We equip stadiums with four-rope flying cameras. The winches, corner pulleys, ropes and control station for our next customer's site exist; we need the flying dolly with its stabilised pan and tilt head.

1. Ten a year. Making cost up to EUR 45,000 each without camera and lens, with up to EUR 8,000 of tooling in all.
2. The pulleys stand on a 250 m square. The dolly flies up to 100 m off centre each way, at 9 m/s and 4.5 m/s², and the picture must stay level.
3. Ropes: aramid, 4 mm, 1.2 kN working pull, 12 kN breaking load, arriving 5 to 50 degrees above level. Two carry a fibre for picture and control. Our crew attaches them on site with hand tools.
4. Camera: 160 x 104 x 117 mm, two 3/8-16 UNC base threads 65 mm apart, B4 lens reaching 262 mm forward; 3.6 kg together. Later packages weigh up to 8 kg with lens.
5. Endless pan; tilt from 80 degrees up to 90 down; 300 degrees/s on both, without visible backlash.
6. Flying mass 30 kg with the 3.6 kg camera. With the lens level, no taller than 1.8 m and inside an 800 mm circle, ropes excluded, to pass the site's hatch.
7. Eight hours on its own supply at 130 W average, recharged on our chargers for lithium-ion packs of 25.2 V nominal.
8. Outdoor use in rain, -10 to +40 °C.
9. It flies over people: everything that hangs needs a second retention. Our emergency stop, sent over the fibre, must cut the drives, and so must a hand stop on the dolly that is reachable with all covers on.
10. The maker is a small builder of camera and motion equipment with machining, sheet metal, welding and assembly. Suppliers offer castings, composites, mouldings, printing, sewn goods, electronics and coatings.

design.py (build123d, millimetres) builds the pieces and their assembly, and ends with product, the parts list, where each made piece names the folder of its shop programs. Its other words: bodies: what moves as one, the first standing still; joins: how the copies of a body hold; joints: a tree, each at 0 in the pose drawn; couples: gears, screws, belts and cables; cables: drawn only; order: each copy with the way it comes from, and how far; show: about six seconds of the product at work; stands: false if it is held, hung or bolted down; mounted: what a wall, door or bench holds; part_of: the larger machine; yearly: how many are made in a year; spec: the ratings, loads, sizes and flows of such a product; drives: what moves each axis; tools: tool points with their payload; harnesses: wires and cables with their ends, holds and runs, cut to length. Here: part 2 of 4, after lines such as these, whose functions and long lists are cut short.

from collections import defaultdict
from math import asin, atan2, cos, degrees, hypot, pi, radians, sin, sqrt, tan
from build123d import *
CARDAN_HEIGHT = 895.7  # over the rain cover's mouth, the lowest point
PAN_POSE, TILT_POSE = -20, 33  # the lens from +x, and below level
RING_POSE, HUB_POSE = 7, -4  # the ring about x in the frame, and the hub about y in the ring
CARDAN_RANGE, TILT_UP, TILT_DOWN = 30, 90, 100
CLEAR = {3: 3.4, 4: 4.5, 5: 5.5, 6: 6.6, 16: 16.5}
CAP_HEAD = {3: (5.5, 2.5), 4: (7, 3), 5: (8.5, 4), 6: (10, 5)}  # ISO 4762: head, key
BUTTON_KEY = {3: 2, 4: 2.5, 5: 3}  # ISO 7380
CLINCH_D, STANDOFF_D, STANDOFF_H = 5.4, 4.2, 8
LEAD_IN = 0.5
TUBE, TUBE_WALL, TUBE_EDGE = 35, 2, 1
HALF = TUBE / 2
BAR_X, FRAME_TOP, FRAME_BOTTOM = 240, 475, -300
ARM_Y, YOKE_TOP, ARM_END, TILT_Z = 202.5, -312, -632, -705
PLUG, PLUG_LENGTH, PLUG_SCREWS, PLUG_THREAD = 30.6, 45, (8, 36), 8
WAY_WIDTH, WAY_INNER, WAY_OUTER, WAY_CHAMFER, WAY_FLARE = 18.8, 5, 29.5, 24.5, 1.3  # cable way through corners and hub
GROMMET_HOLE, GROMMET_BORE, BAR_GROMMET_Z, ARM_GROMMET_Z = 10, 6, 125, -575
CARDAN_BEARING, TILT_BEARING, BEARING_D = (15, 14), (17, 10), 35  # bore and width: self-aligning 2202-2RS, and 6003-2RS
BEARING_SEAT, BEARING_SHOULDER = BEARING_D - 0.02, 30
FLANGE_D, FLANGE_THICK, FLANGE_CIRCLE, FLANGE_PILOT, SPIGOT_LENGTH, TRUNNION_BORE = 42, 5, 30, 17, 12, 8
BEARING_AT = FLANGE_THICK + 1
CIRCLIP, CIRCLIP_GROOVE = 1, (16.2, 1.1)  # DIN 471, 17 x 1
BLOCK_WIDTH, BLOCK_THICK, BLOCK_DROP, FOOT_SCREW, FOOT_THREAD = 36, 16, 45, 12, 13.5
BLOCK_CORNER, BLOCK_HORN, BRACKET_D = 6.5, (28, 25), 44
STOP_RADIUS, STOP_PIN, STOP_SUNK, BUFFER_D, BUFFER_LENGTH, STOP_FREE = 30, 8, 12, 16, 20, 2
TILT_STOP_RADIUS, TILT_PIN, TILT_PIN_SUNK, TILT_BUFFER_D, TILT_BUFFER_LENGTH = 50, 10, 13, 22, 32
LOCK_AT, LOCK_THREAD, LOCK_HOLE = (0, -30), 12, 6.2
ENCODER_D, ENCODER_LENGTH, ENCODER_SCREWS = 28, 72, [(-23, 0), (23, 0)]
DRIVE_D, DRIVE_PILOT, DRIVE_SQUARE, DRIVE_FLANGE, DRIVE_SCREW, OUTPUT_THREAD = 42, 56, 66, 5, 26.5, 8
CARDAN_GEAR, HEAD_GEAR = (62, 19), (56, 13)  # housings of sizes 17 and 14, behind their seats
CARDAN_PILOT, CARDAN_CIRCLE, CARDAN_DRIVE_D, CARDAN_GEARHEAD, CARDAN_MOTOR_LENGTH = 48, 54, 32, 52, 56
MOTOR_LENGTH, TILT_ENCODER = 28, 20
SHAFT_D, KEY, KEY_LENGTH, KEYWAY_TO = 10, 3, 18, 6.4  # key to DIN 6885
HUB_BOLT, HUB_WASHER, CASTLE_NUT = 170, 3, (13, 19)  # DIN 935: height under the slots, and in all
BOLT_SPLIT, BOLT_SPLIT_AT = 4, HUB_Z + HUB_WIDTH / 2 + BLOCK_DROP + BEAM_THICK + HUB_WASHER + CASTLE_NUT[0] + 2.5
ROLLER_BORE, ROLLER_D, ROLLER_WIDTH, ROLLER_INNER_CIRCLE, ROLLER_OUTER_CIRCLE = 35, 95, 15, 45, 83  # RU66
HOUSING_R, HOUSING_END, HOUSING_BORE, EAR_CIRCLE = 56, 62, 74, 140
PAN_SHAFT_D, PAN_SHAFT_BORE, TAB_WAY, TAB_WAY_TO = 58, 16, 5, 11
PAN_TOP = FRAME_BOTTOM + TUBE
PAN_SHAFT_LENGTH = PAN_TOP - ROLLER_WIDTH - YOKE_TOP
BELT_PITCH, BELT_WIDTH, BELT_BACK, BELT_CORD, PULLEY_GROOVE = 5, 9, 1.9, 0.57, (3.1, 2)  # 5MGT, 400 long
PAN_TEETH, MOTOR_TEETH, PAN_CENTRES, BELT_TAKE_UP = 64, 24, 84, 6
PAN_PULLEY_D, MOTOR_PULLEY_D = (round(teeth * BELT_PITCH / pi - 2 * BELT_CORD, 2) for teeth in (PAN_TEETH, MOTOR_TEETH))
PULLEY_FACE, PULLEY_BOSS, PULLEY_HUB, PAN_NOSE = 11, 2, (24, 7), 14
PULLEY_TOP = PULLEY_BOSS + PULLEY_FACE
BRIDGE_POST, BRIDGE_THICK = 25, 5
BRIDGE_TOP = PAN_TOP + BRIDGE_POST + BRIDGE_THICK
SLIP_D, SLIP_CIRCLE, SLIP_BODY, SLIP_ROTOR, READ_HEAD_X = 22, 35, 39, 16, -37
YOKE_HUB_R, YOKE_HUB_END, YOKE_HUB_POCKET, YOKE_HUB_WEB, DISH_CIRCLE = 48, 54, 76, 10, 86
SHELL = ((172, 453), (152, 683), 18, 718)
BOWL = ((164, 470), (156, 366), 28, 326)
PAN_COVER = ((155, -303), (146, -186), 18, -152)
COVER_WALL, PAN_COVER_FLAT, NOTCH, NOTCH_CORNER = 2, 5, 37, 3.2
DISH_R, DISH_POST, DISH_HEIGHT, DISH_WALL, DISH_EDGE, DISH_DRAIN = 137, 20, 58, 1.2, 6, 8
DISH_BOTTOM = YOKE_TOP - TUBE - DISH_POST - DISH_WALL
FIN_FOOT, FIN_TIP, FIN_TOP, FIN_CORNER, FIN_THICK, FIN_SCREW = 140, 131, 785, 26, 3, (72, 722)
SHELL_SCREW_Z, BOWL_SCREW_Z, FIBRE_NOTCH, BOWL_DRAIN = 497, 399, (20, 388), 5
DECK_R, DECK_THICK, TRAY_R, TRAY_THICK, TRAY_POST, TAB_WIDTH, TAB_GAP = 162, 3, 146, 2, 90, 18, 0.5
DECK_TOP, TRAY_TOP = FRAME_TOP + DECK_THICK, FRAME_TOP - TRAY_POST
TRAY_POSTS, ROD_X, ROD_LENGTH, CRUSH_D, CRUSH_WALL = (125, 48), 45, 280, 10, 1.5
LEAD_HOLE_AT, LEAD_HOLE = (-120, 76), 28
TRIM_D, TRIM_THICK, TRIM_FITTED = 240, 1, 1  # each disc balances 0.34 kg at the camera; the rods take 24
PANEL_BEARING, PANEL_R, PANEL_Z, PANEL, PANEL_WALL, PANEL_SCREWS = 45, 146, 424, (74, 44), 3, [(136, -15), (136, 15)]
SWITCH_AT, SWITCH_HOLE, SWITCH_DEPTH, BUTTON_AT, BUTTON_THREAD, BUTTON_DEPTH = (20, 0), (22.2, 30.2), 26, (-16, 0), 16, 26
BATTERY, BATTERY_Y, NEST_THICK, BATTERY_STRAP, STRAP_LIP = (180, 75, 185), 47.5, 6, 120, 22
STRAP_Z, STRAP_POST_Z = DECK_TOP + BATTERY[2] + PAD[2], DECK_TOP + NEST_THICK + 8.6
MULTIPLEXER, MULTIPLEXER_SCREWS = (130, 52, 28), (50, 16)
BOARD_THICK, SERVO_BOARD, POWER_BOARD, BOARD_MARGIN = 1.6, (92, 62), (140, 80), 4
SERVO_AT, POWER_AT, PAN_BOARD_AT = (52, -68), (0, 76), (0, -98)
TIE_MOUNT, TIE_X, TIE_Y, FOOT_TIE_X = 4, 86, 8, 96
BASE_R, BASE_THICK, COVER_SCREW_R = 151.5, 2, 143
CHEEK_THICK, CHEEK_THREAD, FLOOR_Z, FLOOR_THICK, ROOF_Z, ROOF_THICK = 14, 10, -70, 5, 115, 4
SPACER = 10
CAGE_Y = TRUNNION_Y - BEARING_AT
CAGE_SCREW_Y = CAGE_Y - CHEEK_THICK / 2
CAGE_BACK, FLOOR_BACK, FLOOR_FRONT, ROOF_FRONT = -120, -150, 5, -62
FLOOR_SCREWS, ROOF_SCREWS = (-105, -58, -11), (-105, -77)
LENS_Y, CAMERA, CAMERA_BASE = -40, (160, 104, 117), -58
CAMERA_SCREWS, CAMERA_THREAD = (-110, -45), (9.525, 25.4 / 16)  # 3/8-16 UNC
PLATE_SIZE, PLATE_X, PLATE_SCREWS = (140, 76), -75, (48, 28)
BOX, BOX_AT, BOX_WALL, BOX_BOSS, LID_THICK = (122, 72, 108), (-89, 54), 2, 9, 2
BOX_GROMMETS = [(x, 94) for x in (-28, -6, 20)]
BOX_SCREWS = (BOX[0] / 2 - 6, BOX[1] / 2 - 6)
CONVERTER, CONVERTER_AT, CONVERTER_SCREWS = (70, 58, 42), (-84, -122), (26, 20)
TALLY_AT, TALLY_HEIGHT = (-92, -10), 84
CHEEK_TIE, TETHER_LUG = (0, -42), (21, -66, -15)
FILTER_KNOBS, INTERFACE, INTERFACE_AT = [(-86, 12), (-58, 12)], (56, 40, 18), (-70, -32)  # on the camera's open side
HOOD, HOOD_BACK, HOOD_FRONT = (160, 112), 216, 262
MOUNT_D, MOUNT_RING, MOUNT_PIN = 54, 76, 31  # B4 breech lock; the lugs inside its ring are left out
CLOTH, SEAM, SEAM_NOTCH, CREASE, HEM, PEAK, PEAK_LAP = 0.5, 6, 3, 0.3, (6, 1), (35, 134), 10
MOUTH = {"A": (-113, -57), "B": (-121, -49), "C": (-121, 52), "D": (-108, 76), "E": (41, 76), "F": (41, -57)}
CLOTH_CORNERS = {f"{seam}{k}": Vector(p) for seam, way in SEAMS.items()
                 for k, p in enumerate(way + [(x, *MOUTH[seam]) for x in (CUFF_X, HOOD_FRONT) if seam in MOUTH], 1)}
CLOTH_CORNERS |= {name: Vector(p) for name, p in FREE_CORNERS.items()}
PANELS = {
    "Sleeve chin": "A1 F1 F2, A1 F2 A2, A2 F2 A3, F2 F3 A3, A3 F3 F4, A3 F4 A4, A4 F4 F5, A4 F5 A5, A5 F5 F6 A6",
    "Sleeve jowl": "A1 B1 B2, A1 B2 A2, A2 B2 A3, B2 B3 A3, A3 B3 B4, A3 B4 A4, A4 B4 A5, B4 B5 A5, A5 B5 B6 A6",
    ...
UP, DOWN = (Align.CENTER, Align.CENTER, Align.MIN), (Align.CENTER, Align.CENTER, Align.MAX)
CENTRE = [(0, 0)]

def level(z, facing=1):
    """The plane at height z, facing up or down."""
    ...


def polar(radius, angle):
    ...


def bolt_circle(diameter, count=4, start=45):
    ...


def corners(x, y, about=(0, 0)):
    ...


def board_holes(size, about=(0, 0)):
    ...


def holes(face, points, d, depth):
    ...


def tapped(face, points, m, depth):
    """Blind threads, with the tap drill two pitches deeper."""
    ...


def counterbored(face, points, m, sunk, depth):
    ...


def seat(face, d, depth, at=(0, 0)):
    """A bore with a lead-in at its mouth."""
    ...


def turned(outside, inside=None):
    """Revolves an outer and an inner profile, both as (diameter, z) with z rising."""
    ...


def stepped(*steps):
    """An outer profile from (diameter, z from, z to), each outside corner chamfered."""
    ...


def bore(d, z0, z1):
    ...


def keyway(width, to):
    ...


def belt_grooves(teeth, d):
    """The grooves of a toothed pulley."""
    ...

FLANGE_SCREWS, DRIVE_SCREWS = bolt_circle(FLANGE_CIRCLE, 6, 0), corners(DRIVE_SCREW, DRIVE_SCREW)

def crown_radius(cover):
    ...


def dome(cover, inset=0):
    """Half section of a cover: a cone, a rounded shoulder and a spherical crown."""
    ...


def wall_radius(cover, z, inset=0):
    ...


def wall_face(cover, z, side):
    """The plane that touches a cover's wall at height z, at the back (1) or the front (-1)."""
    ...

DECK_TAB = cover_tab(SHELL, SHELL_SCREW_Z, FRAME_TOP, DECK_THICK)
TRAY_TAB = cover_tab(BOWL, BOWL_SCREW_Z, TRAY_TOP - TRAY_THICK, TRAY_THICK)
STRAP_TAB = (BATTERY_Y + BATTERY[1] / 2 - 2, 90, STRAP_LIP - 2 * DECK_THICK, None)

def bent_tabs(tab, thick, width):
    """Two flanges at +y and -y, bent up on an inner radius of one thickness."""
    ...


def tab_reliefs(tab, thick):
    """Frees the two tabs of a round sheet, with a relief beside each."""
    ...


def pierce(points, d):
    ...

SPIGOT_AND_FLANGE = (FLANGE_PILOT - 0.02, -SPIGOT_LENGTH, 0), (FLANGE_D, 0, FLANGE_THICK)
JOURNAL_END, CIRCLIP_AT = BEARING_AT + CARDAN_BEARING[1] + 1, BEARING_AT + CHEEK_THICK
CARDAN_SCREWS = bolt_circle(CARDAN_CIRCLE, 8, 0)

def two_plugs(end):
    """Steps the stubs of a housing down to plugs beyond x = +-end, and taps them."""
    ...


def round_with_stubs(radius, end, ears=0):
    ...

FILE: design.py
def make_yoke_hub():
    """Hollow below for the slip ring's connectors; a channel in each stub leads on into the bridge tube."""
    with BuildPart() as part:
        extrude(round_with_stubs(YOKE_HUB_R, YOKE_HUB_END), TUBE)
        two_plugs(YOKE_HUB_END)
        with BuildSketch():
            Circle(YOKE_HUB_POCKET / 2)
            Rectangle(2 * (YOKE_HUB_END + PLUG_LENGTH), WAY_WIDTH)
        extrude(amount=TUBE - YOKE_HUB_WEB, mode=Mode.SUBTRACT)
        seat(level(TUBE), ROLLER_BORE, YOKE_HUB_WEB)
        holes(level(TUBE), bolt_circle(ROLLER_INNER_CIRCLE) + bolt_circle(ROLLER_INNER_CIRCLE, start=-90)[:3], CLEAR[4], YOKE_HUB_WEB)
        tapped(level(0, -1), bolt_circle(DISH_CIRCLE), 4, 9.5)
    return part.part


SPIGOT = ROLLER_BORE - 0.05
PAN_SHAFT = (stepped((SPIGOT, -4, 0), (PAN_SHAFT_D, 0, PAN_SHAFT_LENGTH), (SPIGOT, PAN_SHAFT_LENGTH, PAN_SHAFT_LENGTH + 4)), bore(PAN_SHAFT_BORE, -4, PAN_SHAFT_LENGTH + 4))
PAN_PULLEY = (stepped((SPIGOT, -4, 0), (PAN_SHAFT_D, 0, PULLEY_BOSS), (PAN_PULLEY_D, PULLEY_BOSS, PULLEY_TOP), (PAN_SHAFT_D, PULLEY_TOP, PULLEY_TOP + PULLEY_BOSS)),
              bore(SLIP_D + 2, -4, PULLEY_TOP + PULLEY_BOSS))
PULLEY_SCREWS = bolt_circle(ROLLER_INNER_CIRCLE, start=0)
PAN_STUDS, STUD_LENGTH, STUD_ABOVE = PULLEY_SCREWS[:3], 84, 6  # the slip ring's leads pass where a fourth would end
TILT_SPACER = (stepped((FLANGE_D, 0, SPACER)), bore(FLANGE_PILOT, 0, SPACER))
SET_SCREW_FACE = Plane((0, SHAFT_D / 2 + 5, -PULLEY_HUB[1] / 2), (1, 0, 0), (0, 1, 0))
READ_HEAD_SCREWS = [(READ_HEAD_X, -11), (READ_HEAD_X, 11)]


def make_pan_shaft():
    """The slot in its bore drives the slip ring's rotor."""
    with BuildPart() as part:
        turned(*PAN_SHAFT)
        holes(level(PAN_SHAFT_LENGTH), bolt_circle(ROLLER_INNER_CIRCLE) + PAN_STUDS, CLEAR[4], PAN_SHAFT_LENGTH)
        keyway(TAB_WAY, TAB_WAY_TO)
    return part.part


def make_pan_pulley():
    with BuildPart() as part:
        turned(*PAN_PULLEY)
        holes(level(PULLEY_TOP + PULLEY_BOSS), PULLEY_SCREWS, CLEAR[4], PULLEY_TOP + PULLEY_BOSS)
        belt_grooves(PAN_TEETH, PAN_PULLEY_D)
    return part.part


def make_tilt_spacer():
    with BuildPart() as part:
        turned(*TILT_SPACER)
        holes(level(SPACER), FLANGE_SCREWS, CLEAR[5], SPACER)
    return part.part


def make_motor_bridge():
    """Spans the pan pulley; carries the slip ring, the read head, and the drive, which slides in its slots to tension the belt."""
    half = DRIVE_SQUARE / 2 + 4
    with BuildPart() as part:
        with BuildSketch() as outline:
            Polygon((55, -55), (55, 57), (half, PAN_CENTRES + half), (-half, PAN_CENTRES + half), (-55, 57), (-55, -55), align=None)
            fillet(outline.vertices(), 5.5)
            with Locations((0, -36)):
                SlotOverall(70, 20, mode=Mode.SUBTRACT)
            pierce(bolt_circle(EAR_CIRCLE), CLEAR[4])
            pierce(CENTRE, SLIP_D + 0.3)
            pierce([(READ_HEAD_X, 0)], 10.5)
            pierce(bolt_circle(SLIP_CIRCLE, 3, 0) + READ_HEAD_SCREWS, 3)
            for points, width in ((CENTRE, DRIVE_PILOT + 0.2), (DRIVE_SCREWS, CLEAR[4])):
                with Locations((0, PAN_CENTRES)), Locations(*points):
                    SlotCenterToCenter(BELT_TAKE_UP, width, rotation=90, mode=Mode.SUBTRACT)
        extrude(amount=BRIDGE_THICK)
    return part.part


def make_pan_base():
    with BuildPart() as part:
        with BuildSketch():
            Circle(BASE_R)
            Rectangle(2 * (BASE_R - PAN_COVER_FLAT), 2 * BASE_R + 2, mode=Mode.INTERSECT)
            pierce(CENTRE, PAN_SHAFT_D + 2)
            pierce(bolt_circle(EAR_CIRCLE) + bolt_circle(2 * COVER_SCREW_R), CLEAR[4])
            pierce(board_holes(SERVO_BOARD, PAN_BOARD_AT), STANDOFF_D)
        extrude(amount=BASE_THICK)
    return part.part


# ================================================================ covers
def cover_body(cover, inset=0):
    """All that a cover encloses; the pan cover has a flat over each foot tube."""
    with BuildPart() as part:
        revolve(dome(cover, inset), Axis.Z)
        if cover == PAN_COVER:
            side = [(wall_radius(cover, z, inset) - PAN_COVER_FLAT, z) for z in (cover[0][1] - 1, cover[3] + 1)]
            with BuildSketch(Plane.XZ):
                Polygon(*side, *[(-x, z) for x, z in side[::-1]], align=None)
            extrude(amount=2 * cover[0][0], both=True, mode=Mode.INTERSECT)
    return part.part


def notches(width, rim, end, both=True, bearing=0):
    """Notches in a cover's rim at that bearing from +x, or at both sides."""
    with BuildSketch(Plane.YZ.rotated((0, 0, bearing))) as notch, Locations((0, rim)):
        RectangleRounded(width, 2 * abs(end - rim), NOTCH_CORNER)
    extrude(notch.sketch, BAR_X, dir=polar(1, bearing), both=both, mode=Mode.SUBTRACT)


def screw_holes(cover, z):
    for side in (1, -1):
        holes(wall_face(cover, z, side).offset(1), CENTRE, CLEAR[5], COVER_WALL + 2)


def make_shell():
    with BuildPart() as part:
        add(cover_body(SHELL))
        add(cover_body(SHELL, COVER_WALL), mode=Mode.SUBTRACT)
        notches(NOTCH, SHELL[0][1], FRAME_TOP + 1)
        screw_holes(SHELL, SHELL_SCREW_Z)
    return part.part


def make_bowl():
    with BuildPart() as part:
        add(cover_body(BOWL))
        add(cover_body(BOWL, COVER_WALL), mode=Mode.SUBTRACT)
        notches(NOTCH, BOWL[0][1], FRAME_TOP - TUBE - 1)
        notches(FIBRE_NOTCH[0], BOWL[0][1], FIBRE_NOTCH[1], both=False)
        notches(PANEL[0], BOWL[0][1], PANEL_Z - PANEL[1] / 2, both=False, bearing=PANEL_BEARING)
        screw_holes(BOWL, BOWL_SCREW_Z)
        holes(level(BOWL[3] - 1, -1), CENTRE, BOWL_DRAIN, COVER_WALL + 2)
    return part.part


def make_pan_cover():
    with BuildPart() as part:
        add(cover_body(PAN_COVER))
        add(cover_body(PAN_COVER, COVER_WALL), mode=Mode.SUBTRACT)
        notches(NOTCH, PAN_COVER[0][1], PAN_TOP + 1)
    return part.part


def make_cover_block():
    """Bonded inside the pan cover, with an insert for a screw from below"""
    with BuildPart() as part:
        with Locations((3, 0, 0)):
            Box(20, 26, 16, align=UP)
        revolve(Pos(-COVER_SCREW_R, 0, -FRAME_BOTTOM) * Rot(0, 0, 90) * dome(PAN_COVER, COVER_WALL + 0.1), Axis((-COVER_SCREW_R, 0, 0), (0, 0, 1)), mode=Mode.INTERSECT)
        holes(level(0, -1), CENTRE, 5, 8)
    return part.part


def make_fin_foot():
    """Bonded on the shell's crown; a fin is screwed to its side."""
    sphere, (x, z), y = crown_radius(SHELL), FIN_SCREW, FIN_THICK / 2 + 5
    rise = sqrt(sphere**2 - x**2 - y**2)
    with BuildPart() as part:
        with Locations((0, FIN_THICK / 2, 6)):
            Box(20, 10, 26, align=(Align.CENTER, Align.MIN, Align.MAX))
        chamfer(part.edges().filter_by(Axis.Y).group_by(Axis.Z)[-1], 3)
        split(bisect_by=Plane((0, y, SHELL[3] - sphere + rise - z + 0.02), z_dir=(x, y, rise)))
        holes(Plane.XZ.offset(-FIN_THICK / 2), CENTRE, 5, 8)
    return part.part


def cap_fin(slot_from):
    """One of the two crossed plates of the cap, halved into the other from above or below."""
    shoulder_z, crown = SHELL[1][1], SHELL[3]
    with BuildPart() as part:
        with BuildSketch() as outline:
            Polygon((FIN_FOOT, shoulder_z), (FIN_TIP, FIN_TOP), (-FIN_TIP, FIN_TOP), (-FIN_FOOT, shoulder_z), align=None)
            fillet(outline.vertices().group_by(Axis.Y)[-1], FIN_CORNER)
            half = Plane.XZ.to_local_coords(dome(SHELL, -0.5))
            add([half, half.rotate(Axis.Y, 180)], mode=Mode.SUBTRACT)
            with Locations((0, slot_from)):
                Rectangle(FIN_THICK + 0.3, FIN_TOP - crown + 0.4, mode=Mode.SUBTRACT)
            pierce([FIN_SCREW, (-FIN_SCREW[0], FIN_SCREW[1])], CLEAR[5])
        extrude(amount=FIN_THICK)
    return part.part


def make_lower_cap_fin():
    return cap_fin(FIN_TOP)


def make_upper_cap_fin():
    return cap_fin(SHELL[3])


def make_yoke_dish():
    with BuildPart() as part:
        Cylinder(DISH_R, DISH_HEIGHT, align=UP)
        fillet(part.edges().sort_by(Axis.Z)[0], DISH_EDGE)
        offset(amount=-DISH_WALL, openings=part.faces().sort_by(Axis.Z)[-1])
        with Locations((0, 0, YOKE_TOP - TUBE - 1 - DISH_BOTTOM)):
            Box(3 * DISH_R, NOTCH, DISH_HEIGHT, align=UP, mode=Mode.SUBTRACT)
        holes(level(DISH_WALL), bolt_circle(DISH_CIRCLE), CLEAR[4], DISH_WALL)
        holes(level(DISH_WALL), CENTRE, DISH_DRAIN, DISH_WALL)
    return part.part


# ================================================================ inside the upper housing
RODS = [(-ROD_X, 0), (ROD_X, 0)]
BATTERIES = [(0, -BATTERY_Y), (0, BATTERY_Y)]


def deck_outline():
    with BuildSketch() as outline:
        Circle(DECK_R)
        tab_reliefs(DECK_TAB, DECK_THICK)
        pierce(RODS, CLEAR[6])
        pierce(corners(*TRAY_POSTS), CLEAR[4])
        pierce([LEAD_HOLE_AT], LEAD_HOLE)
        pierce(corners(48, 124), 36)
        with Locations(*corners(41, BATTERY_Y + 4)):
            RectangleRounded(62, 46, 10, mode=Mode.SUBTRACT)
    return outline.sketch


def make_deck():
    with BuildPart() as part:
        extrude(deck_outline(), DECK_THICK)
        bent_tabs(DECK_TAB, DECK_THICK, TAB_WIDTH)
    return part.part


TRAY_BOARDS = [(SERVO_BOARD, (-SERVO_AT[0], SERVO_AT[1])), (SERVO_BOARD, SERVO_AT), (POWER_BOARD, POWER_AT)]


def tray_outline():
    with BuildSketch() as outline:
        Circle(TRAY_R)
        Rectangle(TAB_WIDTH, 2 * TRAY_TAB[0])
        pierce(corners(*TRAY_POSTS) + corners(*MULTIPLEXER_SCREWS), CLEAR[4])
        with Locations(Rot(0, 0, PANEL_BEARING)):
            pierce(PANEL_SCREWS, CLEAR[4])
        for size, about in TRAY_BOARDS:
            with Locations(about):
                RectangleRounded(size[0] - 26, size[1] - 26, 8, mode=Mode.SUBTRACT)
            pierce(board_holes(size, about), STANDOFF_D)
    return outline.sketch


def make_board_tray():
    with BuildPart() as part:
        extrude(tray_outline(), TRAY_THICK)
        bent_tabs(TRAY_TAB, TRAY_THICK, TAB_WIDTH)
    return part.part


PANEL_FACE = Plane((PANEL_R, 0, PANEL_Z), (0, 1, 0), (1, 0, 0))


def make_switch_panel():
    """Stands on the tray and fills a notch in the bowl, which slides off past it. Main switch and stop button sit in its niche."""
    width, height = (size + 2 * PANEL_WALL for size in PANEL)
    with BuildPart() as part:
        with Locations((PANEL_R - PANEL_WALL, 0, TRAY_TOP)):
            Box(30, width, BOWL[0][1] - TRAY_TOP, align=(Align.MIN, Align.CENTER, Align.MIN))
        add(cover_body(BOWL, COVER_WALL + TAB_GAP + PANEL_WALL), mode=Mode.SUBTRACT)
        with Locations(PANEL_FACE.offset(-PANEL_WALL)):
            Box(width, height, 30, align=UP)
        with Locations(level(TRAY_TOP)), Locations(*[(x + 9, y) for x, y in PANEL_SCREWS]):
            Box(30, 12, PANEL_Z - PANEL[1] / 2 - TRAY_TOP, align=UP)
        add(cover_body(BOWL, COVER_WALL + TAB_GAP), mode=Mode.INTERSECT)
        with BuildSketch(PANEL_FACE):
            RectangleRounded(*PANEL, NOTCH_CORNER)
        extrude(amount=30, mode=Mode.SUBTRACT)
        with BuildSketch(PANEL_FACE), Locations(SWITCH_AT):
            Rectangle(*SWITCH_HOLE)
        extrude(amount=-PANEL_WALL, mode=Mode.SUBTRACT)
        holes(PANEL_FACE, [BUTTON_AT], BUTTON_THREAD + 0.3, PANEL_WALL)
        holes(level(TRAY_TOP, -1), PANEL_SCREWS, 5, 9)
    return part.part


def make_trim_weight():
    with BuildPart() as part:
        with BuildSketch():
            Circle(TRIM_D / 2)
            pierce(RODS, CLEAR[6])
        extrude(amount=TRIM_THICK)
    return part.part


def strap_outline():
    with BuildSketch() as outline:
        Rectangle(BATTERY_STRAP, 2 * STRAP_TAB[0])
        pierce(RODS, CLEAR[6])
        with GridLocations(0, 90, 1, 2):
            SlotOverall(84, 40, mode=Mode.SUBTRACT)
    return outline.sketch


def make_battery_strap():
    with BuildPart() as part:
        extrude(strap_outline(), DECK_THICK)
        bent_tabs(STRAP_TAB, DECK_THICK, BATTERY_STRAP)
    return part.part


def make_battery_nest():
    with BuildPart() as part:
        with BuildSketch():
            RectangleRounded(BATTERY[0] + 22, 2 * BATTERY_Y + BATTERY[1] + 22, 14)
            with Locations(*BATTERIES):
                RectangleRounded(BATTERY[0] + 0.8, BATTERY[1] + 0.8, 5, mode=Mode.SUBTRACT)
            pierce(RODS, CLEAR[6])
        extrude(amount=NEST_THICK)
    return part.part


def sleeve(outside, inside, length):
    with BuildPart() as part:
        Cylinder(outside / 2, length, align=UP)
        holes(level(length), CENTRE, inside, length)
    return part.part


def make_crush_sleeve():
    return sleeve(CRUSH_D, CRUSH_D - 2 * CRUSH_WALL, TUBE - TUBE_WALL)


def make_strap_post():
    """The wing nut draws the strap down on it, which sets the squeeze of the pads."""
    return sleeve(CRUSH_D, CRUSH_D - 2 * CRUSH_WALL, STRAP_Z - STRAP_POST_Z)


def make_stop_buffer():
    return sleeve(BUFFER_D, STOP_PIN, BUFFER_LENGTH)


def make_tilt_stop_buffer():
    """Reaches past the tilt spacer, and over the whole thickness of the pivot block's neck."""
    return sleeve(TILT_BUFFER_D, TILT_PIN, TILT_BUFFER_LENGTH)


def bare_board(size):
    with BuildPart() as part:
        with BuildSketch():
            Rectangle(*size)
            pierce(board_holes(size), 3.2)
        extrude(amount=BOARD_THICK)
    return part.part


def make_servo_board():
    return bare_board(SERVO_BOARD)


def make_power_board():
    return bare_board(POWER_BOARD)


# ================================================================ cradle
def cheek_edges(hand):
    """The lower and the upper edge of a cheek, with the screws of floor and roof."""
    return [(Plane((0, y, CHEEK_THICK / 2), (hand, 0, 0), (0, way, 0)), [(x, 0) for x in screws]) for y, way, screws in ((FLOOR_Z, -1, FLOOR_SCREWS), (ROOF_Z, 1, ROOF_SCREWS))]


def cheek(hand, nose, post):
    """A side of the cradle, with its outer face on z = 0. hand turns x round; nose and post: how far it is solid before and behind the axis."""
    with BuildPart() as part:
        with BuildSketch() as outline:
            rim = [(CAGE_BACK, FLOOR_Z), (FLOOR_FRONT, FLOOR_Z), (nose, -33), (nose, 25), (ROOF_FRONT, ROOF_Z), (CAGE_BACK, ROOF_Z)]
            window = [(CAGE_BACK + 10, FLOOR_Z + 16), (-post, FLOOR_Z + 16), (-post, 44 + post), (ROOF_FRONT - 4, ROOF_Z - 16), (CAGE_BACK + 10, ROOF_Z - 16)]
            Polygon(*[(hand * x, y) for x, y in rim][::hand], align=None)
            Polygon(*[(hand * x, y) for x, y in window][::hand], align=None, mode=Mode.SUBTRACT)
            fillet(outline.vertices(), 8)
        extrude(amount=CHEEK_THICK)
        for face, points in cheek_edges(hand):
            tapped(face, points, 5, CHEEK_THREAD)
    return part.part


# The tilt axis ends where one of two buffers meets the neck of the pivot block
NECK_ANGLE = degrees(asin((PLUG + TILT_BUFFER_D) / 2 / TILT_STOP_RADIUS)) + STOP_FREE
TILT_STOPS = [polar(TILT_STOP_RADIUS, 90 + angle) for angle in (-TILT_UP - NECK_ANGLE, TILT_DOWN + NECK_ANGLE)]


def make_drive_cheek():
    with BuildPart() as part:
        add(cheek(1, 54, 48))
        holes(level(CHEEK_THICK), [(-22, 54)], 30, CHEEK_THICK)
        seat(level(CHEEK_THICK), DRIVE_PILOT, CHEEK_THICK)
        tapped(level(CHEEK_THICK), DRIVE_SCREWS, 4, 8.5)
        holes(level(CHEEK_THICK), TILT_STOPS, TILT_PIN, CHEEK_THICK)
    return part.part


def make_cable_cheek():
    """The bearing goes in from inside, against a shoulder. Two small holes take the tie of the cable loop."""
    with BuildPart() as part:
        add(cheek(-1, 32, 26))
        holes(level(CHEEK_THICK), [(4, 36)], 22, CHEEK_THICK)
        seat(level(CHEEK_THICK), BEARING_SEAT, TILT_BEARING[1])
        holes(level(CHEEK_THICK), CENTRE, BEARING_SHOULDER, CHEEK_THICK)
        holes(level(CHEEK_THICK), [(CHEEK_TIE[0], CHEEK_TIE[1] + y) for y in (-5, 5)], CLEAR[4], CHEEK_THICK)
    return part.part


FLOOR_HOLES = [(x, side * CAGE_SCREW_Y) for x in FLOOR_SCREWS for side in (1, -1)]
ROOF_HOLES = [(x, side * CAGE_SCREW_Y) for x in ROOF_SCREWS for side in (1, -1)]
PLATE_HOLES = corners(*PLATE_SCREWS, (PLATE_X, LENS_Y))
TALLY_HOLES = [(TALLY_AT[0], TALLY_AT[1] + y) for y in (-21, 21)]


def make_cradle_floor():
    """Perforated; the camera plate slides in four slots to balance the tilt axis."""
    with BuildPart() as part:
        with BuildSketch() as outline:
            half = [(FLOOR_FRONT, CAGE_Y), (CAGE_BACK, CAGE_Y), (CAGE_BACK, CAGE_Y - 22), (FLOOR_BACK, CAGE_Y - 22)]
            Polygon(*half, *[(x, -y) for x, y in half[::-1]], align=None)
            fillet(outline.vertices(), 5)
            pierce(FLOOR_HOLES, CLEAR[5])
            pierce(corners(*BOX_SCREWS, BOX_AT) + corners(*CONVERTER_SCREWS, CONVERTER_AT), CLEAR[4])
            with Locations(*PLATE_HOLES):
                SlotOverall(26, CLEAR[5], mode=Mode.SUBTRACT)
            pierce([(x, y) for x in range(-132, 0, 24) for y in (-122, -85, -40, 8, 42, 66, 104, 128)], 16)
        extrude(amount=FLOOR_THICK)
    return part.part


def make_cradle_roof():
    with BuildPart() as part:
        with BuildSketch():
            with Locations(((CAGE_BACK + ROOF_FRONT) / 2, 0)):
                RectangleRounded(ROOF_FRONT - CAGE_BACK, 2 * CAGE_Y, 5)
            pierce(ROOF_HOLES, CLEAR[5])
            pierce(TALLY_HOLES, CLEAR[4])
            pierce([TALLY_AT] + [(x, y) for x in ROOF_SCREWS for y in range(-138, 139, 23) if abs(y - TALLY_AT[1]) > 32], 16)
        extrude(amount=ROOF_THICK)
    return part.part


def make_camera_plate():
    thick = CAMERA_BASE - FLOOR_Z
    screws = [(x - PLATE_X, 0) for x in CAMERA_SCREWS]
    with BuildPart() as part:
        with BuildSketch():
            RectangleRounded(*PLATE_SIZE, 6)
            pierce(corners(*PLATE_SCREWS), 5)
            pierce(screws, 10)
            with Locations((-2.5, 0)):
                RectangleRounded(36, 62, 7, mode=Mode.SUBTRACT)
            with Locations((-57, 0), (54, 0)):
                SlotOverall(42, 16, rotation=90, mode=Mode.SUBTRACT)
        extrude(amount=thick)
        holes(level(0, -1), screws, 18, 6)
    return part.part


BOX_SIDE = Plane((0, BOX[1] / 2, 0), (-1, 0, 0), (0, 1, 0))


def make_head_box():
    """Holds the tilt axis's servo board; cables leave by three grommets on the drive's side, and by a notch at the back."""
    length, width, height = BOX
    with BuildPart() as part:
        with BuildSketch():
            RectangleRounded(length, width, 6)
        extrude(amount=height)
        with BuildSketch(level(BOX_WALL)):
            RectangleRounded(length - 2 * BOX_WALL, width - 2 * BOX_WALL, 3)
            with Locations(*corners(length / 2 - 5, width / 2 - 5)):
                RectangleRounded(12, 12, 4, mode=Mode.SUBTRACT)
        extrude(amount=height, mode=Mode.SUBTRACT)
        with Locations(*board_holes(SERVO_BOARD)):
            Cylinder(4, BOX_BOSS, align=UP)
        holes(level(BOX_BOSS), board_holes(SERVO_BOARD), 4, 6.5)
        for face in (level(height), level(0, -1)):
            holes(face, corners(*BOX_SCREWS), 5, 9)
        with BuildSketch(Plane.YZ.offset(-length / 2)), Locations((0, height)):
            RectangleRounded(30, 44, 8)
        extrude(amount=BOX_WALL, mode=Mode.SUBTRACT)
        holes(BOX_SIDE, BOX_GROMMETS, GROMMET_HOLE, BOX_WALL)
        holes(level(BOX_WALL), [(length / 2 - 5, 0)], 3, BOX_WALL)  # drain
    return part.part


def make_box_lid():
    with BuildPart() as part:
        with BuildSketch():
            RectangleRounded(*BOX[:2], 6)
            pierce(corners(*BOX_SCREWS), CLEAR[4])
        extrude(amount=LID_THICK)
    return part.part


# ================================================================ rain cover
def sides(flat):
    return list(zip(flat, flat[1:] + flat[:1]))


def into(flat, a, b):
    """The way across a flat, square to the line from a to b."""
    along, middle = (b - a).normalized(), sum(flat, Vector()) / len(flat) - a
    return (middle - along * middle.dot(along)).normalized()


def trimmed(flat, at, keep):
    """What lies of a flat beyond a cut through `at`."""
    left = []
    for a, b in sides(flat):
        p, q = (a - at).dot(keep), (b - at).dot(keep)
        left += [a] * (p >= 0) + ([a + (b - a) * (p / (p - q))] if p * q < 0 else [])
    return left


def snipped(flat):
    """The tip of each corner is snipped off, so that the creases that meet there stay apart."""
    for before, tip, after in list(zip(flat[-1:] + flat, flat, flat[1:] + flat[:1])):
        u, v = (before - tip).normalized(), (after - tip).normalized()
        middle = (u + v).normalized()
        flat = trimmed(flat, tip + middle * (CLOTH / tan(radians(u.get_angle(v) / 2))), middle)
    return flat


def fold_width(u, v):
    """How far a fold reaches into the two flats that leave it along u and v."""
    return max(CREASE, 1.6 * CLOTH / tan(radians(u.get_angle(v) / 2)))


def seam_allowance(flat, other, a, b):
    """The strip of a flat that lies on its neighbour `other` along the seam a to b, and a point on the line where it is folded."""
    along, u, v = (b - a).normalized(), into(flat, a, b), into(other, a, b)
    under = (u - v * u.dot(v)).normalized()
    back, strip = u * (CLOTH / u.dot(under)), []
    for end, way in ((a, along), (b, -along)):
        taper = max([1] + [min((p - end).dot(way) / (p - end).dot(v) for p in other if p not in (a, b))])
        strip += [end + way * (SEAM_NOTCH + taper * SEAM) + v * SEAM + under * CLOTH, end + way * (SEAM_NOTCH + taper) + back][::1 if strip else -1]
    return strip, a + back


def panel_parts(name):
    """A panel's flats and seam allowances, in the middle of the cloth, and its folds: the two flats, the fold's ends on the first, its axis and its angle."""
    every = [[[CLOTH_CORNERS[p] for p in flat.split()] for flat in panel.split(",")] for panel in PANELS.values()]
    own, *later = every[list(PANELS).index(name):]
    flats, lines, folds = list(own), [], []
    for k, flat in enumerate(own):
        for a, b in sides(flat):
            lines += [(k, j, a, b) for j in range(k + 1, len(own)) if a in own[j] and b in own[j]]
            for other in (other for panel in later for other in panel if a in other and b in other):
                strip, at = seam_allowance(flat, other, a, b)
                if (strip[2] - strip[1]).dot(b - a) > 0:
                    lines.append((k, len(flats), at, at + b - a))
                    flats.append(strip)
    lines = [(k, j, a, (b - a).normalized(), into(flats[k], a, b), into(flats[j], a, b)) for k, j, a, b in lines]
    for k, j, a, _, u, v in lines:
        flats[k], flats[j] = (trimmed(flats[i], a + way * fold_width(u, v), way) for i, way in ((k, u), (j, v)))
    flats[:len(own)] = map(snipped, flats[:len(own)])
    for k, j, a, along, u, v in lines:
        width, half = fold_width(u, v), radians(u.get_angle(v) / 2)
        spans = [[(p - a).dot(along) for p in flats[i] if (p - a).dot(way) < width + 1e-6] for i, way in ((k, u), (j, v))]
        ends = [a + u * width + along * s for s in (max(map(min, spans)), min(map(max, spans)))]
        folds.append((k, j, *ends, Axis(a + (u + v).normalized() * (width / cos(half)), v.cross(u)), 180 - 2 * degrees(half)))
    return flats, folds


def cloth_panel(name):
    flats, folds = panel_parts(name)
    faces = [Face(Wire.make_polygon(flat)) for flat in flats]
    with BuildPart() as part:
        for flat in faces:
            extrude(flat.translate(flat.normal_at() * -CLOTH / 2), CLOTH)
        for k, _, a, b, axis, angle in folds:
            half = faces[k].normal_at() * CLOTH / 2
            revolve(Face(Wire.make_polygon([a - half, b - half, b + half, a + half])), axis, angle)
    return part.part

def make_sleeve_chin():
    return cloth_panel("Sleeve chin")


def make_sleeve_jowl():
    return cloth_panel("Sleeve jowl")


def make_sleeve_grip_side():
    return cloth_panel("Sleeve grip side")


def make_sleeve_drive_side():
    return cloth_panel("Sleeve drive side")


def make_sleeve_shoulder():
    return cloth_panel("Sleeve shoulder")


def make_sleeve_top():
    return cloth_panel("Sleeve top")


def make_tail_apron():
    """Holds on under the cradle's floor. The tail's five panels leave their tip open, which drains it while the lens looks up."""
    return cloth_panel("Tail apron")


def make_tail_flank():
    return cloth_panel("Tail flank")


def make_tail_drive_side():
    return cloth_panel("Tail drive side")


def make_tail_shoulder():
    return cloth_panel("Tail shoulder")


def make_tail_top():
    """Runs on under the perforated roof, over camera and head box."""
    return cloth_panel("Tail top")


def make_rain_cover_peak():
    """Keeps drops off the front glass."""
    with BuildPart() as part:
        with BuildSketch() as outline:
            Rectangle(*PEAK, align=(Align.MIN, Align.CENTER))
            fillet(outline.vertices().group_by(Axis.X)[-1], 20)
        extrude(amount=CLOTH)
    return part.part


def make_hood_hem():
    """The elastic band that is sewn inside the sleeve's mouth."""
    with BuildPart() as part:
        with BuildSketch(Plane.YZ.offset(HOOD_FRONT)):
            Polygon(*reversed(MOUTH.values()), align=None)
            offset(amount=-CLOTH / 2)
            offset(amount=-HEM[1], mode=Mode.SUBTRACT)
        extrude(amount=-HEM[0])
    return part.part


# ================================================================ bought units
def output_room(nose, mouth=FLANGE_D - 4):
    holes(level(-nose, -1), CENTRE, mouth + 0.05, 3)
    holes(level(2.95 - nose, -1), CENTRE, FLANGE_D + 0.05, 8.1)


def gearhead(nose, mouth=FLANGE_D - 4):
    """A square flange that seats on z = 0. Before it the nose with the output bearing; behind it the gear."""
    with BuildPart() as part:
        with BuildSketch():
            RectangleRounded(DRIVE_SQUARE, DRIVE_SQUARE, 6.5)
            pierce(DRIVE_SCREWS, CLEAR[4])
        extrude(amount=DRIVE_FLANGE)
        turned(stepped((DRIVE_PILOT - 0.03, -nose, 0), (HEAD_GEAR[0], 0, HEAD_GEAR[1])))
        output_room(nose, mouth)
    return part.part


def make_cardan_gearhead():
    """Seats on z = 0, and is screwed through its gear ring. Behind that stands the planetary stage."""
    d, length = CARDAN_GEAR
    with BuildPart() as part:
        turned(stepped((CARDAN_PILOT - 0.03, -BLOCK_THICK, 0), (d, 0, length), (CARDAN_DRIVE_D, length, CARDAN_GEARHEAD)))
        holes(level(length), CARDAN_SCREWS, CLEAR[3], length)
        output_room(BLOCK_THICK)
    return part.part


def make_output_flange():
    """Has a trunnion's spigot and threads."""
    with BuildPart() as part:
        turned(stepped(*SPIGOT_AND_FLANGE, (FLANGE_D - 4, FLANGE_THICK, BEARING_AT + 3), (FLANGE_D, BEARING_AT + 3, BEARING_AT + 11)))
        holes(level(0, -1), FLANGE_SCREWS, 5, OUTPUT_THREAD)
    return part.part


def make_output_shaft():
    tip = PAN_TOP - PULLEY_HUB[1] - BRIDGE_TOP
    with BuildPart() as part:
        turned(stepped((SHAFT_D - 0.01, tip, 3 - PAN_NOSE), (FLANGE_D, 3 - PAN_NOSE, 11 - PAN_NOSE)))
        with Locations((0, 0, tip + 1)):
            Box(KEYWAY_TO - 0.2, KEY - 0.01, KEY_LENGTH, align=(Align.MIN, Align.CENTER, Align.MIN))
    return part.part


def drive_can(length=MOTOR_LENGTH, d=DRIVE_D):
    """A motor, or the encoder behind one, with its socket."""
    with BuildPart() as part:
        turned(stepped((d, 0, length)))
        with Locations((0, d / 2, length / 2)):
            Box(16, 6, 10)
    return part.part


def make_motor_pulley():
    hub, drop = PULLEY_HUB
    with BuildPart() as part:
        turned(stepped((hub, -drop, PULLEY_BOSS)))
        with Locations((0, 0, PULLEY_BOSS)):
            Cylinder(MOTOR_PULLEY_D / 2, PULLEY_FACE, align=UP)
        belt_grooves(MOTOR_TEETH, MOTOR_PULLEY_D)
        with Locations((0, 0, PULLEY_BOSS - 1), (0, 0, PULLEY_TOP)):
            Cylinder(21, 1, align=UP)
        holes(level(PULLEY_TOP + 1), CENTRE, SHAFT_D, PULLEY_TOP + 1 + drop)
        keyway(KEY, KEYWAY_TO)
        holes(SET_SCREW_FACE.offset(3), CENTRE, 4, hub / 2)
    return part.part


def make_pan_belt():
    lean = degrees(asin((PAN_PULLEY_D - MOTOR_PULLEY_D) / 2 / PAN_CENTRES))
    with BuildPart() as part:
        with BuildSketch():
            for wider, mode in ((BELT_BACK, Mode.ADD), (0, Mode.SUBTRACT)):
                big, small = PAN_PULLEY_D / 2 + wider, MOTOR_PULLEY_D / 2 + wider
                (x0, y0), (x1, y1) = polar(big, lean), polar(small, lean)
                with BuildLine():
                    ThreePointArc((-x0, y0), (0, -big), (x0, y0))
                    ThreePointArc((x1, PAN_CENTRES + y1), (0, PAN_CENTRES + small), (-x1, PAN_CENTRES + y1))
                    for side in (1, -1):
                        Line((side * x0, y0), (side * x1, PAN_CENTRES + y1))
                make_face(mode=mode)
        extrude(amount=BELT_WIDTH / 2, both=True)
    return part.part


def make_encoder():
    """Has no shaft or bearing: it reads the magnet in the trunnion's end across 1 mm of air."""
    with BuildPart() as part:
        with BuildSketch():
            SlotOverall(2 * BLOCK_HORN[0], 18)
            pierce(ENCODER_SCREWS, CLEAR[4])
        extrude(amount=DRIVE_FLANGE)
        turned(stepped((BEARING_SHOULDER - 0.03, -1.5, 0), (BEARING_D, 0, DRIVE_FLANGE), (ENCODER_D, DRIVE_FLANGE, ENCODER_LENGTH)))
        holes(level(-1.5, -1), CENTRE, 18, 5.5)
        with Locations((-ENCODER_D / 2, 0, ENCODER_LENGTH - 11)):
            Box(6, 14, 9)  # socket
    return part.part


def make_encoder_magnet():
    with BuildPart() as part:
        turned(stepped((TRUNNION_BORE - 0.05, -10, 0), (12, 0, 4)))
    return part.part


LOCK_LENGTH = BLOCK_THICK + FLANGE_THICK


def make_cardan_lock():
    """Let in, its pin keeps the axis upright while lens, packs or weights are changed."""
    with BuildPart() as part:
        turned(stepped((LOCK_THREAD, -LOCK_LENGTH, 0), (9, 0, 6), (16, 6, 15)))
        hexagon(14, 0, 4)
        holes(level(-LOCK_LENGTH, -1), CENTRE, 6, 0.5)
    return part.part


def make_roller_outer():
    with BuildPart() as part:
        turned(stepped((ROLLER_D, 0, ROLLER_WIDTH)), [(67, 0), (67, 4), (72.05, 7.5), (67, 11), (67, ROLLER_WIDTH)])
        counterbored(level(ROLLER_WIDTH), bolt_circle(ROLLER_OUTER_CIRCLE, 8), 4, 4.4, ROLLER_WIDTH)
    return part.part


def make_roller_inner():
    with BuildPart() as part:
        turned([(66.95, 0), (66.95, 4), (72, 7.5), (66.95, 11), (66.95, ROLLER_WIDTH)], bore(ROLLER_BORE, 0, ROLLER_WIDTH))
        holes(level(ROLLER_WIDTH), bolt_circle(ROLLER_INNER_CIRCLE, 8), 4, ROLLER_WIDTH)
    return part.part


def make_slip_stator():
    with BuildPart() as part:
        turned(stepped((SLIP_D, -SLIP_BODY, 0), (44, 0, 3), (SLIP_D + 4, 3, 8)))
        holes(level(3), bolt_circle(SLIP_CIRCLE, 3, 0), CLEAR[3], 3)
        holes(level(-SLIP_BODY, -1), CENTRE, 15.1, 4)
        holes(level(-5), CENTRE, 18.1, SLIP_BODY - 9)
    return part.part


def make_slip_rotor():
    with BuildPart() as part:
        turned(stepped((15, -SLIP_BODY - SLIP_ROTOR, 4.05 - SLIP_BODY), (18, 4.05 - SLIP_BODY, -5.05)))
        with Locations((0, 0, 2 - SLIP_BODY - SLIP_ROTOR)):
            Box(TAB_WAY_TO - 0.5, TAB_WAY - 0.1, 8, align=(Align.MIN, Align.CENTER, Align.MIN))  # driving tab
    return part.part


def make_read_head():
    with BuildPart() as part:
        Box(14, 30, 3, align=UP)
        Box(14, 14, 9, align=UP)
        Cylinder(5, BRIDGE_POST + BRIDGE_THICK - PULLEY_TOP - PULLEY_BOSS - 0.6, align=DOWN)
        holes(level(3), [(0, y) for _, y in READ_HEAD_SCREWS], CLEAR[3], 3)
    return part.part


def cased_unit(size, edge, screws=None):
    """A bought case that stands on z = 0, with M4 threads in its underside."""
    with BuildPart() as part:
        Box(*size, align=UP)
        fillet(part.edges(), edge)
        if screws:
            holes(level(0, -1), corners(*screws), 4, 9)
    return part.part


def make_converter():
    with BuildPart() as part:
        add(cased_unit(CONVERTER, 2, CONVERTER_SCREWS))
        with Locations((0, 0, CONVERTER[2])), GridLocations(9, 0, 7, 1):
            Box(5, CONVERTER[1], 20, mode=Mode.SUBTRACT)  # cooling fins
        with Locations((0, 0, 17)), GridLocations(0, CONVERTER[1], 1, 2), Locations((0, 0, -8), (0, 0, 0), (0, 0, 8)):
            Box(CONVERTER[0], 7, 4, mode=Mode.SUBTRACT)
    return part.part


CAMERA_SIDE = Plane.XZ.offset(CAMERA[1] / 2)
DOCK_SCREWS, DOCK_THREAD = (INTERFACE[0] / 2 - 6, INTERFACE[1] / 2 - 6), 9
DOCK_HOLES = corners(*DOCK_SCREWS, INTERFACE_AT)


def make_camera():
    """Its origin is the middle of the B4 lens mount."""
    length, width, height = CAMERA
    with BuildPart() as part:
        with Locations((-length / 2 - 4, 0, CAMERA_BASE)):
            Box(length - 8, width, height, align=UP)
        fillet(part.edges().filter_by(Axis.X), 8)
        with Locations(Plane.YZ):
            Cylinder(MOUNT_RING / 2, 8, align=DOWN)
        holes(Plane.YZ, CENTRE, MOUNT_D, 14)
        holes(Plane.YZ, [(0, MOUNT_PIN)], 3.05, 4)
        with Locations(Pos(-4, 0, 0) * Rot(-45, 0, 0) * Pos(0, 0, MOUNT_RING / 2 - 1)):
            Cylinder(3, 17, align=UP)  # the ring's lever
        holes(level(CAMERA_BASE, -1), [(x, 0) for x in CAMERA_SCREWS], CAMERA_THREAD[0], 11)
        with Locations((-100, width / 2, 20)), GridLocations(10, 0, 6, 1):
            Box(4, 3, 40, mode=Mode.SUBTRACT)  # vents
        with Locations(CAMERA_SIDE):
            with Locations((-70, 40)), GridLocations(0, 7, 1, 3):
                Box(70, 3, 3, mode=Mode.SUBTRACT)  # vents
            with Locations((-134, 6)):
                Box(40, 36, 6)  # switch panel
                with GridLocations(12, 16, 3, 2):
                    Box(6, 9, 12)
        holes(CAMERA_SIDE, FILTER_KNOBS, 6, 5)
        holes(CAMERA_SIDE, [INTERFACE_AT], 20, 10)
        holes(CAMERA_SIDE, DOCK_HOLES, 3, DOCK_THREAD)
    return part.part


def make_filter_knob():
    with BuildPart() as part:
        turned(stepped((6, -5, 0), (22, 0, 4), (18, 4, 14)))
        holes(level(14), bolt_circle(20, 12), 3, 10)
    return part.part


def make_lens_interface():
    """Comes docked on the camera's side, and has the socket for the lens's lead."""
    with BuildPart() as part:
        add(cased_unit(INTERFACE, 2))
        Cylinder(10, 10, align=DOWN)
        holes(level(INTERFACE[2]), corners(*DOCK_SCREWS), CLEAR[3], INTERFACE[2])
    return part.part


def make_zoom_lens():
    """Along z from the B4 flange, with x up: iris, zoom and focus rings, servo grip and hood."""
    with BuildPart() as part:
        turned(stepped((MOUNT_D - 0.02, -12, 0), (70, 0, 24), (80, 24, 44), (76, 44, 60), (86, 60, 96), (82, 96, 136), (96, 136, 192), (100, 192, HOOD_BACK - 2)))
        with Locations((MOUNT_PIN, 0)):
            Cylinder(1.5, 3, align=DOWN)  # locating pin
        with BuildSketch(level(26)), Locations((0, 66)):
            RectangleRounded(70, 58, 18)
        extrude(amount=120)
        with BuildSketch(Plane.XZ.offset(TETHER_LUG[1])), Locations((TETHER_LUG[2], TETHER_LUG[0])):  # the grip's strap lug
            RectangleRounded(12, 14, 2)
            pierce(CENTRE, 6)
        extrude(amount=2, both=True)
        with BuildSketch(level(HOOD_BACK - 4)):
            RectangleRounded(HOOD[1] - 8, HOOD[0] - 30, 30)
        with BuildSketch(level(HOOD_FRONT)):
            RectangleRounded(HOOD[1], HOOD[0], 14)
        loft()
        with BuildSketch(level(HOOD_BACK)):
            RectangleRounded(HOOD[1] - 16, HOOD[0] - 40, 28)
        with BuildSketch(level(HOOD_FRONT)):
            RectangleRounded(HOOD[1] - 5, HOOD[0] - 5, 12)
        loft(mode=Mode.SUBTRACT)
        holes(level(HOOD_BACK), CENTRE, 86, 8)
    return part.part


def make_front_glass():
    with BuildPart() as part:
        Cylinder(43, 14, align=UP)
        with Locations((0, 0, -106)):
            Sphere(120, mode=Mode.INTERSECT)
    return part.part


def make_tally_lamp():
    with BuildPart() as part:
        with BuildSketch():
            SlotOverall(54, 28, rotation=90)
        extrude(amount=9)
        with BuildSketch(level(9)):
            RectangleRounded(28, 30, 8)
        with BuildSketch(level(TALLY_HEIGHT)), Locations((-17, 0)):
            RectangleRounded(26, 28, 8)
        loft()
        fillet(part.edges().group_by(Axis.Z)[-1], 5)
        holes(level(0, -1), [(0, y - TALLY_AT[1]) for _, y in TALLY_HOLES], 4, 8)
    return part.part


def make_main_switch():
    width, height = SWITCH_HOLE
    with BuildPart() as part:
        Box(width + 3, height + 3, 2, align=UP)
        Box(width - 4, height - 6, 7, align=UP)
        Box(width - 0.2, height - 0.2, SWITCH_DEPTH - 8, align=DOWN)
        with Locations((0, 0, -PANEL_WALL - 0.05)):
            Box(8, height + 0.8, 1.5, align=DOWN)  # catches
        with GridLocations(0, 11, 1, 2):
            Box(6.3, 0.8, SWITCH_DEPTH + 0.1, align=DOWN)
    return part.part


def make_stop_button():
    with BuildPart() as part:
        turned(stepped((15, 6 - BUTTON_DEPTH, -11), (BUTTON_THREAD, -11, 0), (22, 0, 5), (16, 5, 12), (29, 12, 21)))
        with GridLocations(0, 7, 1, 2):
            Box(2.8, 0.5, BUTTON_DEPTH + 0.1, align=DOWN)
    return part.part


# ================================================================ standard parts
def hexagon(across, z0, z1, mode=Mode.ADD):
    with BuildSketch(level(z0)) as section:
        RegularPolygon(across / 2, 6, major_radius=False)
    extrude(section.sketch, z1 - z0, mode=mode)


def make_cap_screw(m, length):
    head, key = CAP_HEAD[m]
    with BuildPart() as part:
        turned([(m, -length), (m, 0), (head, 0), (head, 0.9 * m), (0.9 * head, m)])
        hexagon(key, 0.45 * m, m, Mode.SUBTRACT)
    return part.part


def make_button_screw(m, length):
    with BuildPart() as part:
        turned([(m, -length), (m, 0), (1.9 * m, 0), (1.9 * m, 0.08 * m), (1.6 * m, 0.3 * m), (0.85 * m, 0.55 * m)])
        hexagon(BUTTON_KEY[m], 0.2 * m, m, Mode.SUBTRACT)
    return part.part


def make_set_screw(length):
    with BuildPart() as part:
        turned([(3, -length), (4, LEAD_IN - length), (4, 0)])
        hexagon(2, -2, 0, Mode.SUBTRACT)
    return part.part


def make_camera_screw():
    with BuildPart() as part:
        turned(stepped((CAMERA_THREAD[0], -16, 0), (16, 0, 5)))
        hexagon(5.56, 1.5, 5, Mode.SUBTRACT)
    return part.part


def make_hub_bolt():
    with BuildPart() as part:
        Cylinder(8, HUB_BOLT, align=DOWN)
        hexagon(24, 0, 10)
        holes(Plane.YZ.offset(8), [(0, -BOLT_SPLIT_AT)], BOLT_SPLIT, 16)
    return part.part


def make_castle_nut():
    under, whole = CASTLE_NUT
    with BuildPart() as part:
        hexagon(24, 0, under)
        Cylinder(11, whole, align=UP)
        holes(level(whole), CENTRE, 16, whole)
        with Locations(level(under)), PolarLocations(10, 6):
            Box(10, 4.5, whole, align=UP, mode=Mode.SUBTRACT)
    return part.part


def make_split_pin(hole, grip):
    """Along -z from under its eye; beyond `grip` its legs are spread."""
    d = hole - 0.2
    with BuildPart() as part:
        with Locations((0, 0, d / 2)):
            Cylinder(d / 2, grip + d, align=DOWN)
        with BuildSketch(Plane.XZ):
            with Locations((0, 1.1 * d)):
                Circle(d)
                pierce(CENTRE, d)
            for turn in (-50, 50):
                with Locations(Pos(0, -grip - d / 4) * Rot(0, 0, turn)):
                    Rectangle(d / 2, 2.2 * d, align=(Align.CENTER, Align.MAX))
        extrude(amount=0.4 * d, both=True)
    return part.part


def make_lock_nut(m, across, height, whole):
    with BuildPart() as part:
        hexagon(across, 0, height)
        Cylinder(0.45 * across, whole, align=UP)
        holes(level(whole), CENTRE, m, whole)
    return part.part


def make_wing_nut():
    with BuildPart() as part:
        Cone(6, 4.8, 7.8, align=UP)
        with BuildSketch(Plane.XZ):
            Polygon((5, 2.8), (15, 11), (15, 13.8), (10, 15.6), (4, 7.8), (-4, 7.8), (-10, 15.6), (-15, 13.8), (-15, 11), (-5, 2.8), align=None)
        extrude(amount=1.2, both=True)
        holes(level(16), CENTRE, 6, 16)
    return part.part


def make_rod(d, z0, z1):
    with BuildPart() as part:
        turned(stepped((d, z0, z1)))
    return part.part


def make_hex_post(length, stud=True):
    """M4 spacer from z = 0 up: a thread in its top, and a stud or a second thread below."""
    with BuildPart() as part:
        hexagon(7, 0, length)
        holes(level(length), CENTRE, 4, 10)
        if stud:
            Cylinder(2, 8, align=DOWN)
        else:
            holes(level(0, -1), CENTRE, 4, 10)
    return part.part


def make_insert(m, length):
    with BuildPart() as part:
        turned([(m + 1, -length), (m + 1, 0)], [(m, -length), (m, 0)])
    return part.part


def make_clinch_nut():
    with BuildPart() as part:
        turned([(CLINCH_D, -0.9), (CLINCH_D, 0), (7.9, 0), (7.9, 2)], [(4, -0.9), (4, 2)])
    return part.part


def make_circlip():
    with BuildPart() as part:
        with BuildSketch():
            Circle(10.3)
            with Locations((10, 0)):
                RectangleRounded(4.4, 9, 1.5)
            pierce(CENTRE, CIRCLIP_GROOVE[0])
            pierce([(10.2, -2.7), (10.2, 2.7)], 1.7)
            Rectangle(14, 1.8, align=(Align.MIN, Align.CENTER), mode=Mode.SUBTRACT)
        extrude(amount=CIRCLIP)
    return part.part


def make_tie_mount():
    with BuildPart() as part:
        Box(12.5, 12.5, 1, align=UP)
        Box(8, 5, TIE_MOUNT, align=UP)
        with Locations((0, 0, 1)):
            Box(5, 5, 2, align=UP, mode=Mode.SUBTRACT)
    return part.part


def make_edge_strip(slot):
    with BuildPart() as part:
        for z, height, wider in ((-TUBE_WALL - 0.7, 0.7, 2.4), (-TUBE_WALL, TUBE_WALL, 0), (0, 0.7, 2.4)):
            with BuildSketch(level(z)):
                SlotOverall(slot[0] + wider, slot[1] + wider)
                SlotOverall(slot[0] - 1.4, slot[1] - 1.4, mode=Mode.SUBTRACT)
            extrude(amount=height)
    return part.part


def make_grommet(hole=GROMMET_HOLE, wall=TUBE_WALL):
    with BuildPart() as part:
        turned(stepped((hole + 2, -wall - 2, -wall), (hole, -wall, 0), (hole + 4, 0, 2)), bore(hole - GROMMET_HOLE + GROMMET_BORE, -wall - 2, 2))
    return part.part


# ================================================================ where each copy goes, in the order of assembly
CARDAN = Pos(0, 0, CARDAN_HEIGHT)
RING = CARDAN * Rot(RING_POSE, 0, 0)
HUB = RING * Rot(0, HUB_POSE, 0)
YOKE = CARDAN * Rot(0, 0, PAN_POSE)
CRADLE = YOKE * Pos(0, 0, TILT_Z) * Rot(0, TILT_POSE, 0)
OVER = Rot(180, 0, 0)

places, bodies, joins, order = defaultdict(list), defaultdict(list), [], []


def point(frame, *xyz):
    return [round(v, 4) for v in (frame * Pos(*xyz)).position]


def vector(frame, *xyz):
    return [round(v, 7) for v in (frame * Pos(*xyz)).position - frame.position]


def inward(frame, angle, radius):
    """The place at that bearing and radius whose z looks at the middle, with y up."""
    return frame * Rot(0, 0, angle) * Plane((radius, 0, 0), (0, -1, 0), (-1, 0, 0)).location


def pattern(frame, points, z=0, turn=Location()):
    return [frame * Pos(x, y, z) * turn for x, y in points]


def copy_of(piece, body, at):
    places[piece].append(at)
    bodies[body].append(f"{piece}-{len(places[piece])}")
    return bodies[body][-1]


def put(steps, piece, body, at, travel=40, way=(0, 0, 1)):
    """One step of the order: a copy, or a list of them, comes in from its own direction `way`."""
    many = at if isinstance(at, list) else [at]
    names = [copy_of(piece, body, place) for place in many]
    steps.append({"put": names, "from": vector(many[0], *way), "travel": travel})
    return names if many is at else names[0]


def put_unit(steps, parts, travel=40, way=(0, 0, 1)):
    """The parts of one bought unit go in together."""
    names = [copy_of(*part) for part in parts]
    steps.append({"put": names, "from": vector(parts[0][2], *way), "travel": travel})
    return names


def put_group(steps, name, group, way, travel):
    steps += [{"group": name, "steps": group}, {"put": ["@" + name], "from": way, "travel": travel}]


def join(how, host, guests):
    """Inserts are really melted in, standoffs and nuts clinched: "press" stands for these too"""
    joins.extend([guest, host, how] for guest in ([guests] if isinstance(guests, str) else guests))


def fit_bearing(steps, kind, host, at, outer, inner, way):
    join("press", host, put_unit(steps, [(f"{kind} bearing outer ring", outer, at), (f"{kind} bearing inner ring", inner, at)], 18, (0, 0, way))[0])


def fit_flange_screws(steps, at, body, points=DRIVE_SCREWS):
    put(steps, "Flange screw, thread lock", body, pattern(at, points, DRIVE_FLANGE), 14)


def fit_stop(steps, host, at, body, dowel, sunk, buffer, length):
    """`at` lies on the face that the buffer stands on."""
    pin = put(steps, dowel, body, at * Pos(0, 0, -sunk), 25)
    join("glue", host, pin)  # m6 in a reamed hole, with retaining compound
    join("glue", pin, put(steps, buffer, body, at, length + 5))


def fit_split_pin(steps, piece, body, host, at, travel):
    join("stake", host, put(steps, piece, body, at, travel))  # its legs are bent over


def cardan_block(steps, at, turning, body, other, driven):
    """A block with its drive, or with bearing, lock and encoder; `at` is the face of the flange that turns in it, and `turning` that flange's own place."""
    unit, block, flange = [], at * Pos(0, 0, BEARING_AT), at * Pos(0, 0, BEARING_AT + BLOCK_THICK)
    host = put(unit, "Drive block" if driven else "Bearing block", body, block)
    if driven:
        put_unit(unit, [("Cardan gearhead", body, flange), ("Cardan motor", body, flange * Pos(0, 0, CARDAN_GEARHEAD) * Rot(0, 0, 90)), ("Cardan output", other, turning)])
        put(unit, "Gear screw, thread lock", body, pattern(flange, CARDAN_SCREWS, CARDAN_GEAR[1]), 28)
    else:
        fit_bearing(unit, "Cardan", host, block, body, other, -1)
        put(unit, "Cardan lock", body, flange * Pos(*LOCK_AT), LOCK_LENGTH + 3)
        put(unit, "Encoder", body, flange)
        fit_flange_screws(unit, flange, body, ENCODER_SCREWS)
    put_group(steps, host.lower(), unit, vector(at, 0, 1, 0), 40)


def cardan_carrier(steps, piece, piece_at, at, body, driven):
    """A bracket or a bar clamp: screwed to a drive's output, or pushed into a bearing with its trunnion."""
    if driven:
        put(steps, piece, body, piece_at, 30, (0, 0, -1))
        put(steps, "Trunnion screw, thread lock", body, pattern(at, FLANGE_SCREWS, -7, OVER), 50)
        return
    unit = []
    fit_stop(unit, put(unit, piece, body, piece_at), at * Pos(0, STOP_RADIUS), body, "Stop pin", STOP_SUNK, "Stop buffer", BUFFER_LENGTH)
    trunnion = put(unit, "Trunnion", body, at, 30)
    put(unit, "Trunnion screw, thread lock", body, pattern(at, FLANGE_SCREWS, -7, OVER), 50)
    join("glue", trunnion, put(unit, "Encoder magnet", body, at * Pos(0, 0, JOURNAL_END), 15))
    put_group(steps, trunnion.lower(), unit, vector(at, 0, 0, -1), 30)


def tube_screws(steps, at, body, xs):
    for side in (1, -1):
        put(steps, "Tube screw, thread lock", body, [at * Pos(x, side * HALF, 0) * Rot(-90 * side, 0, 0) for x in xs], 10)
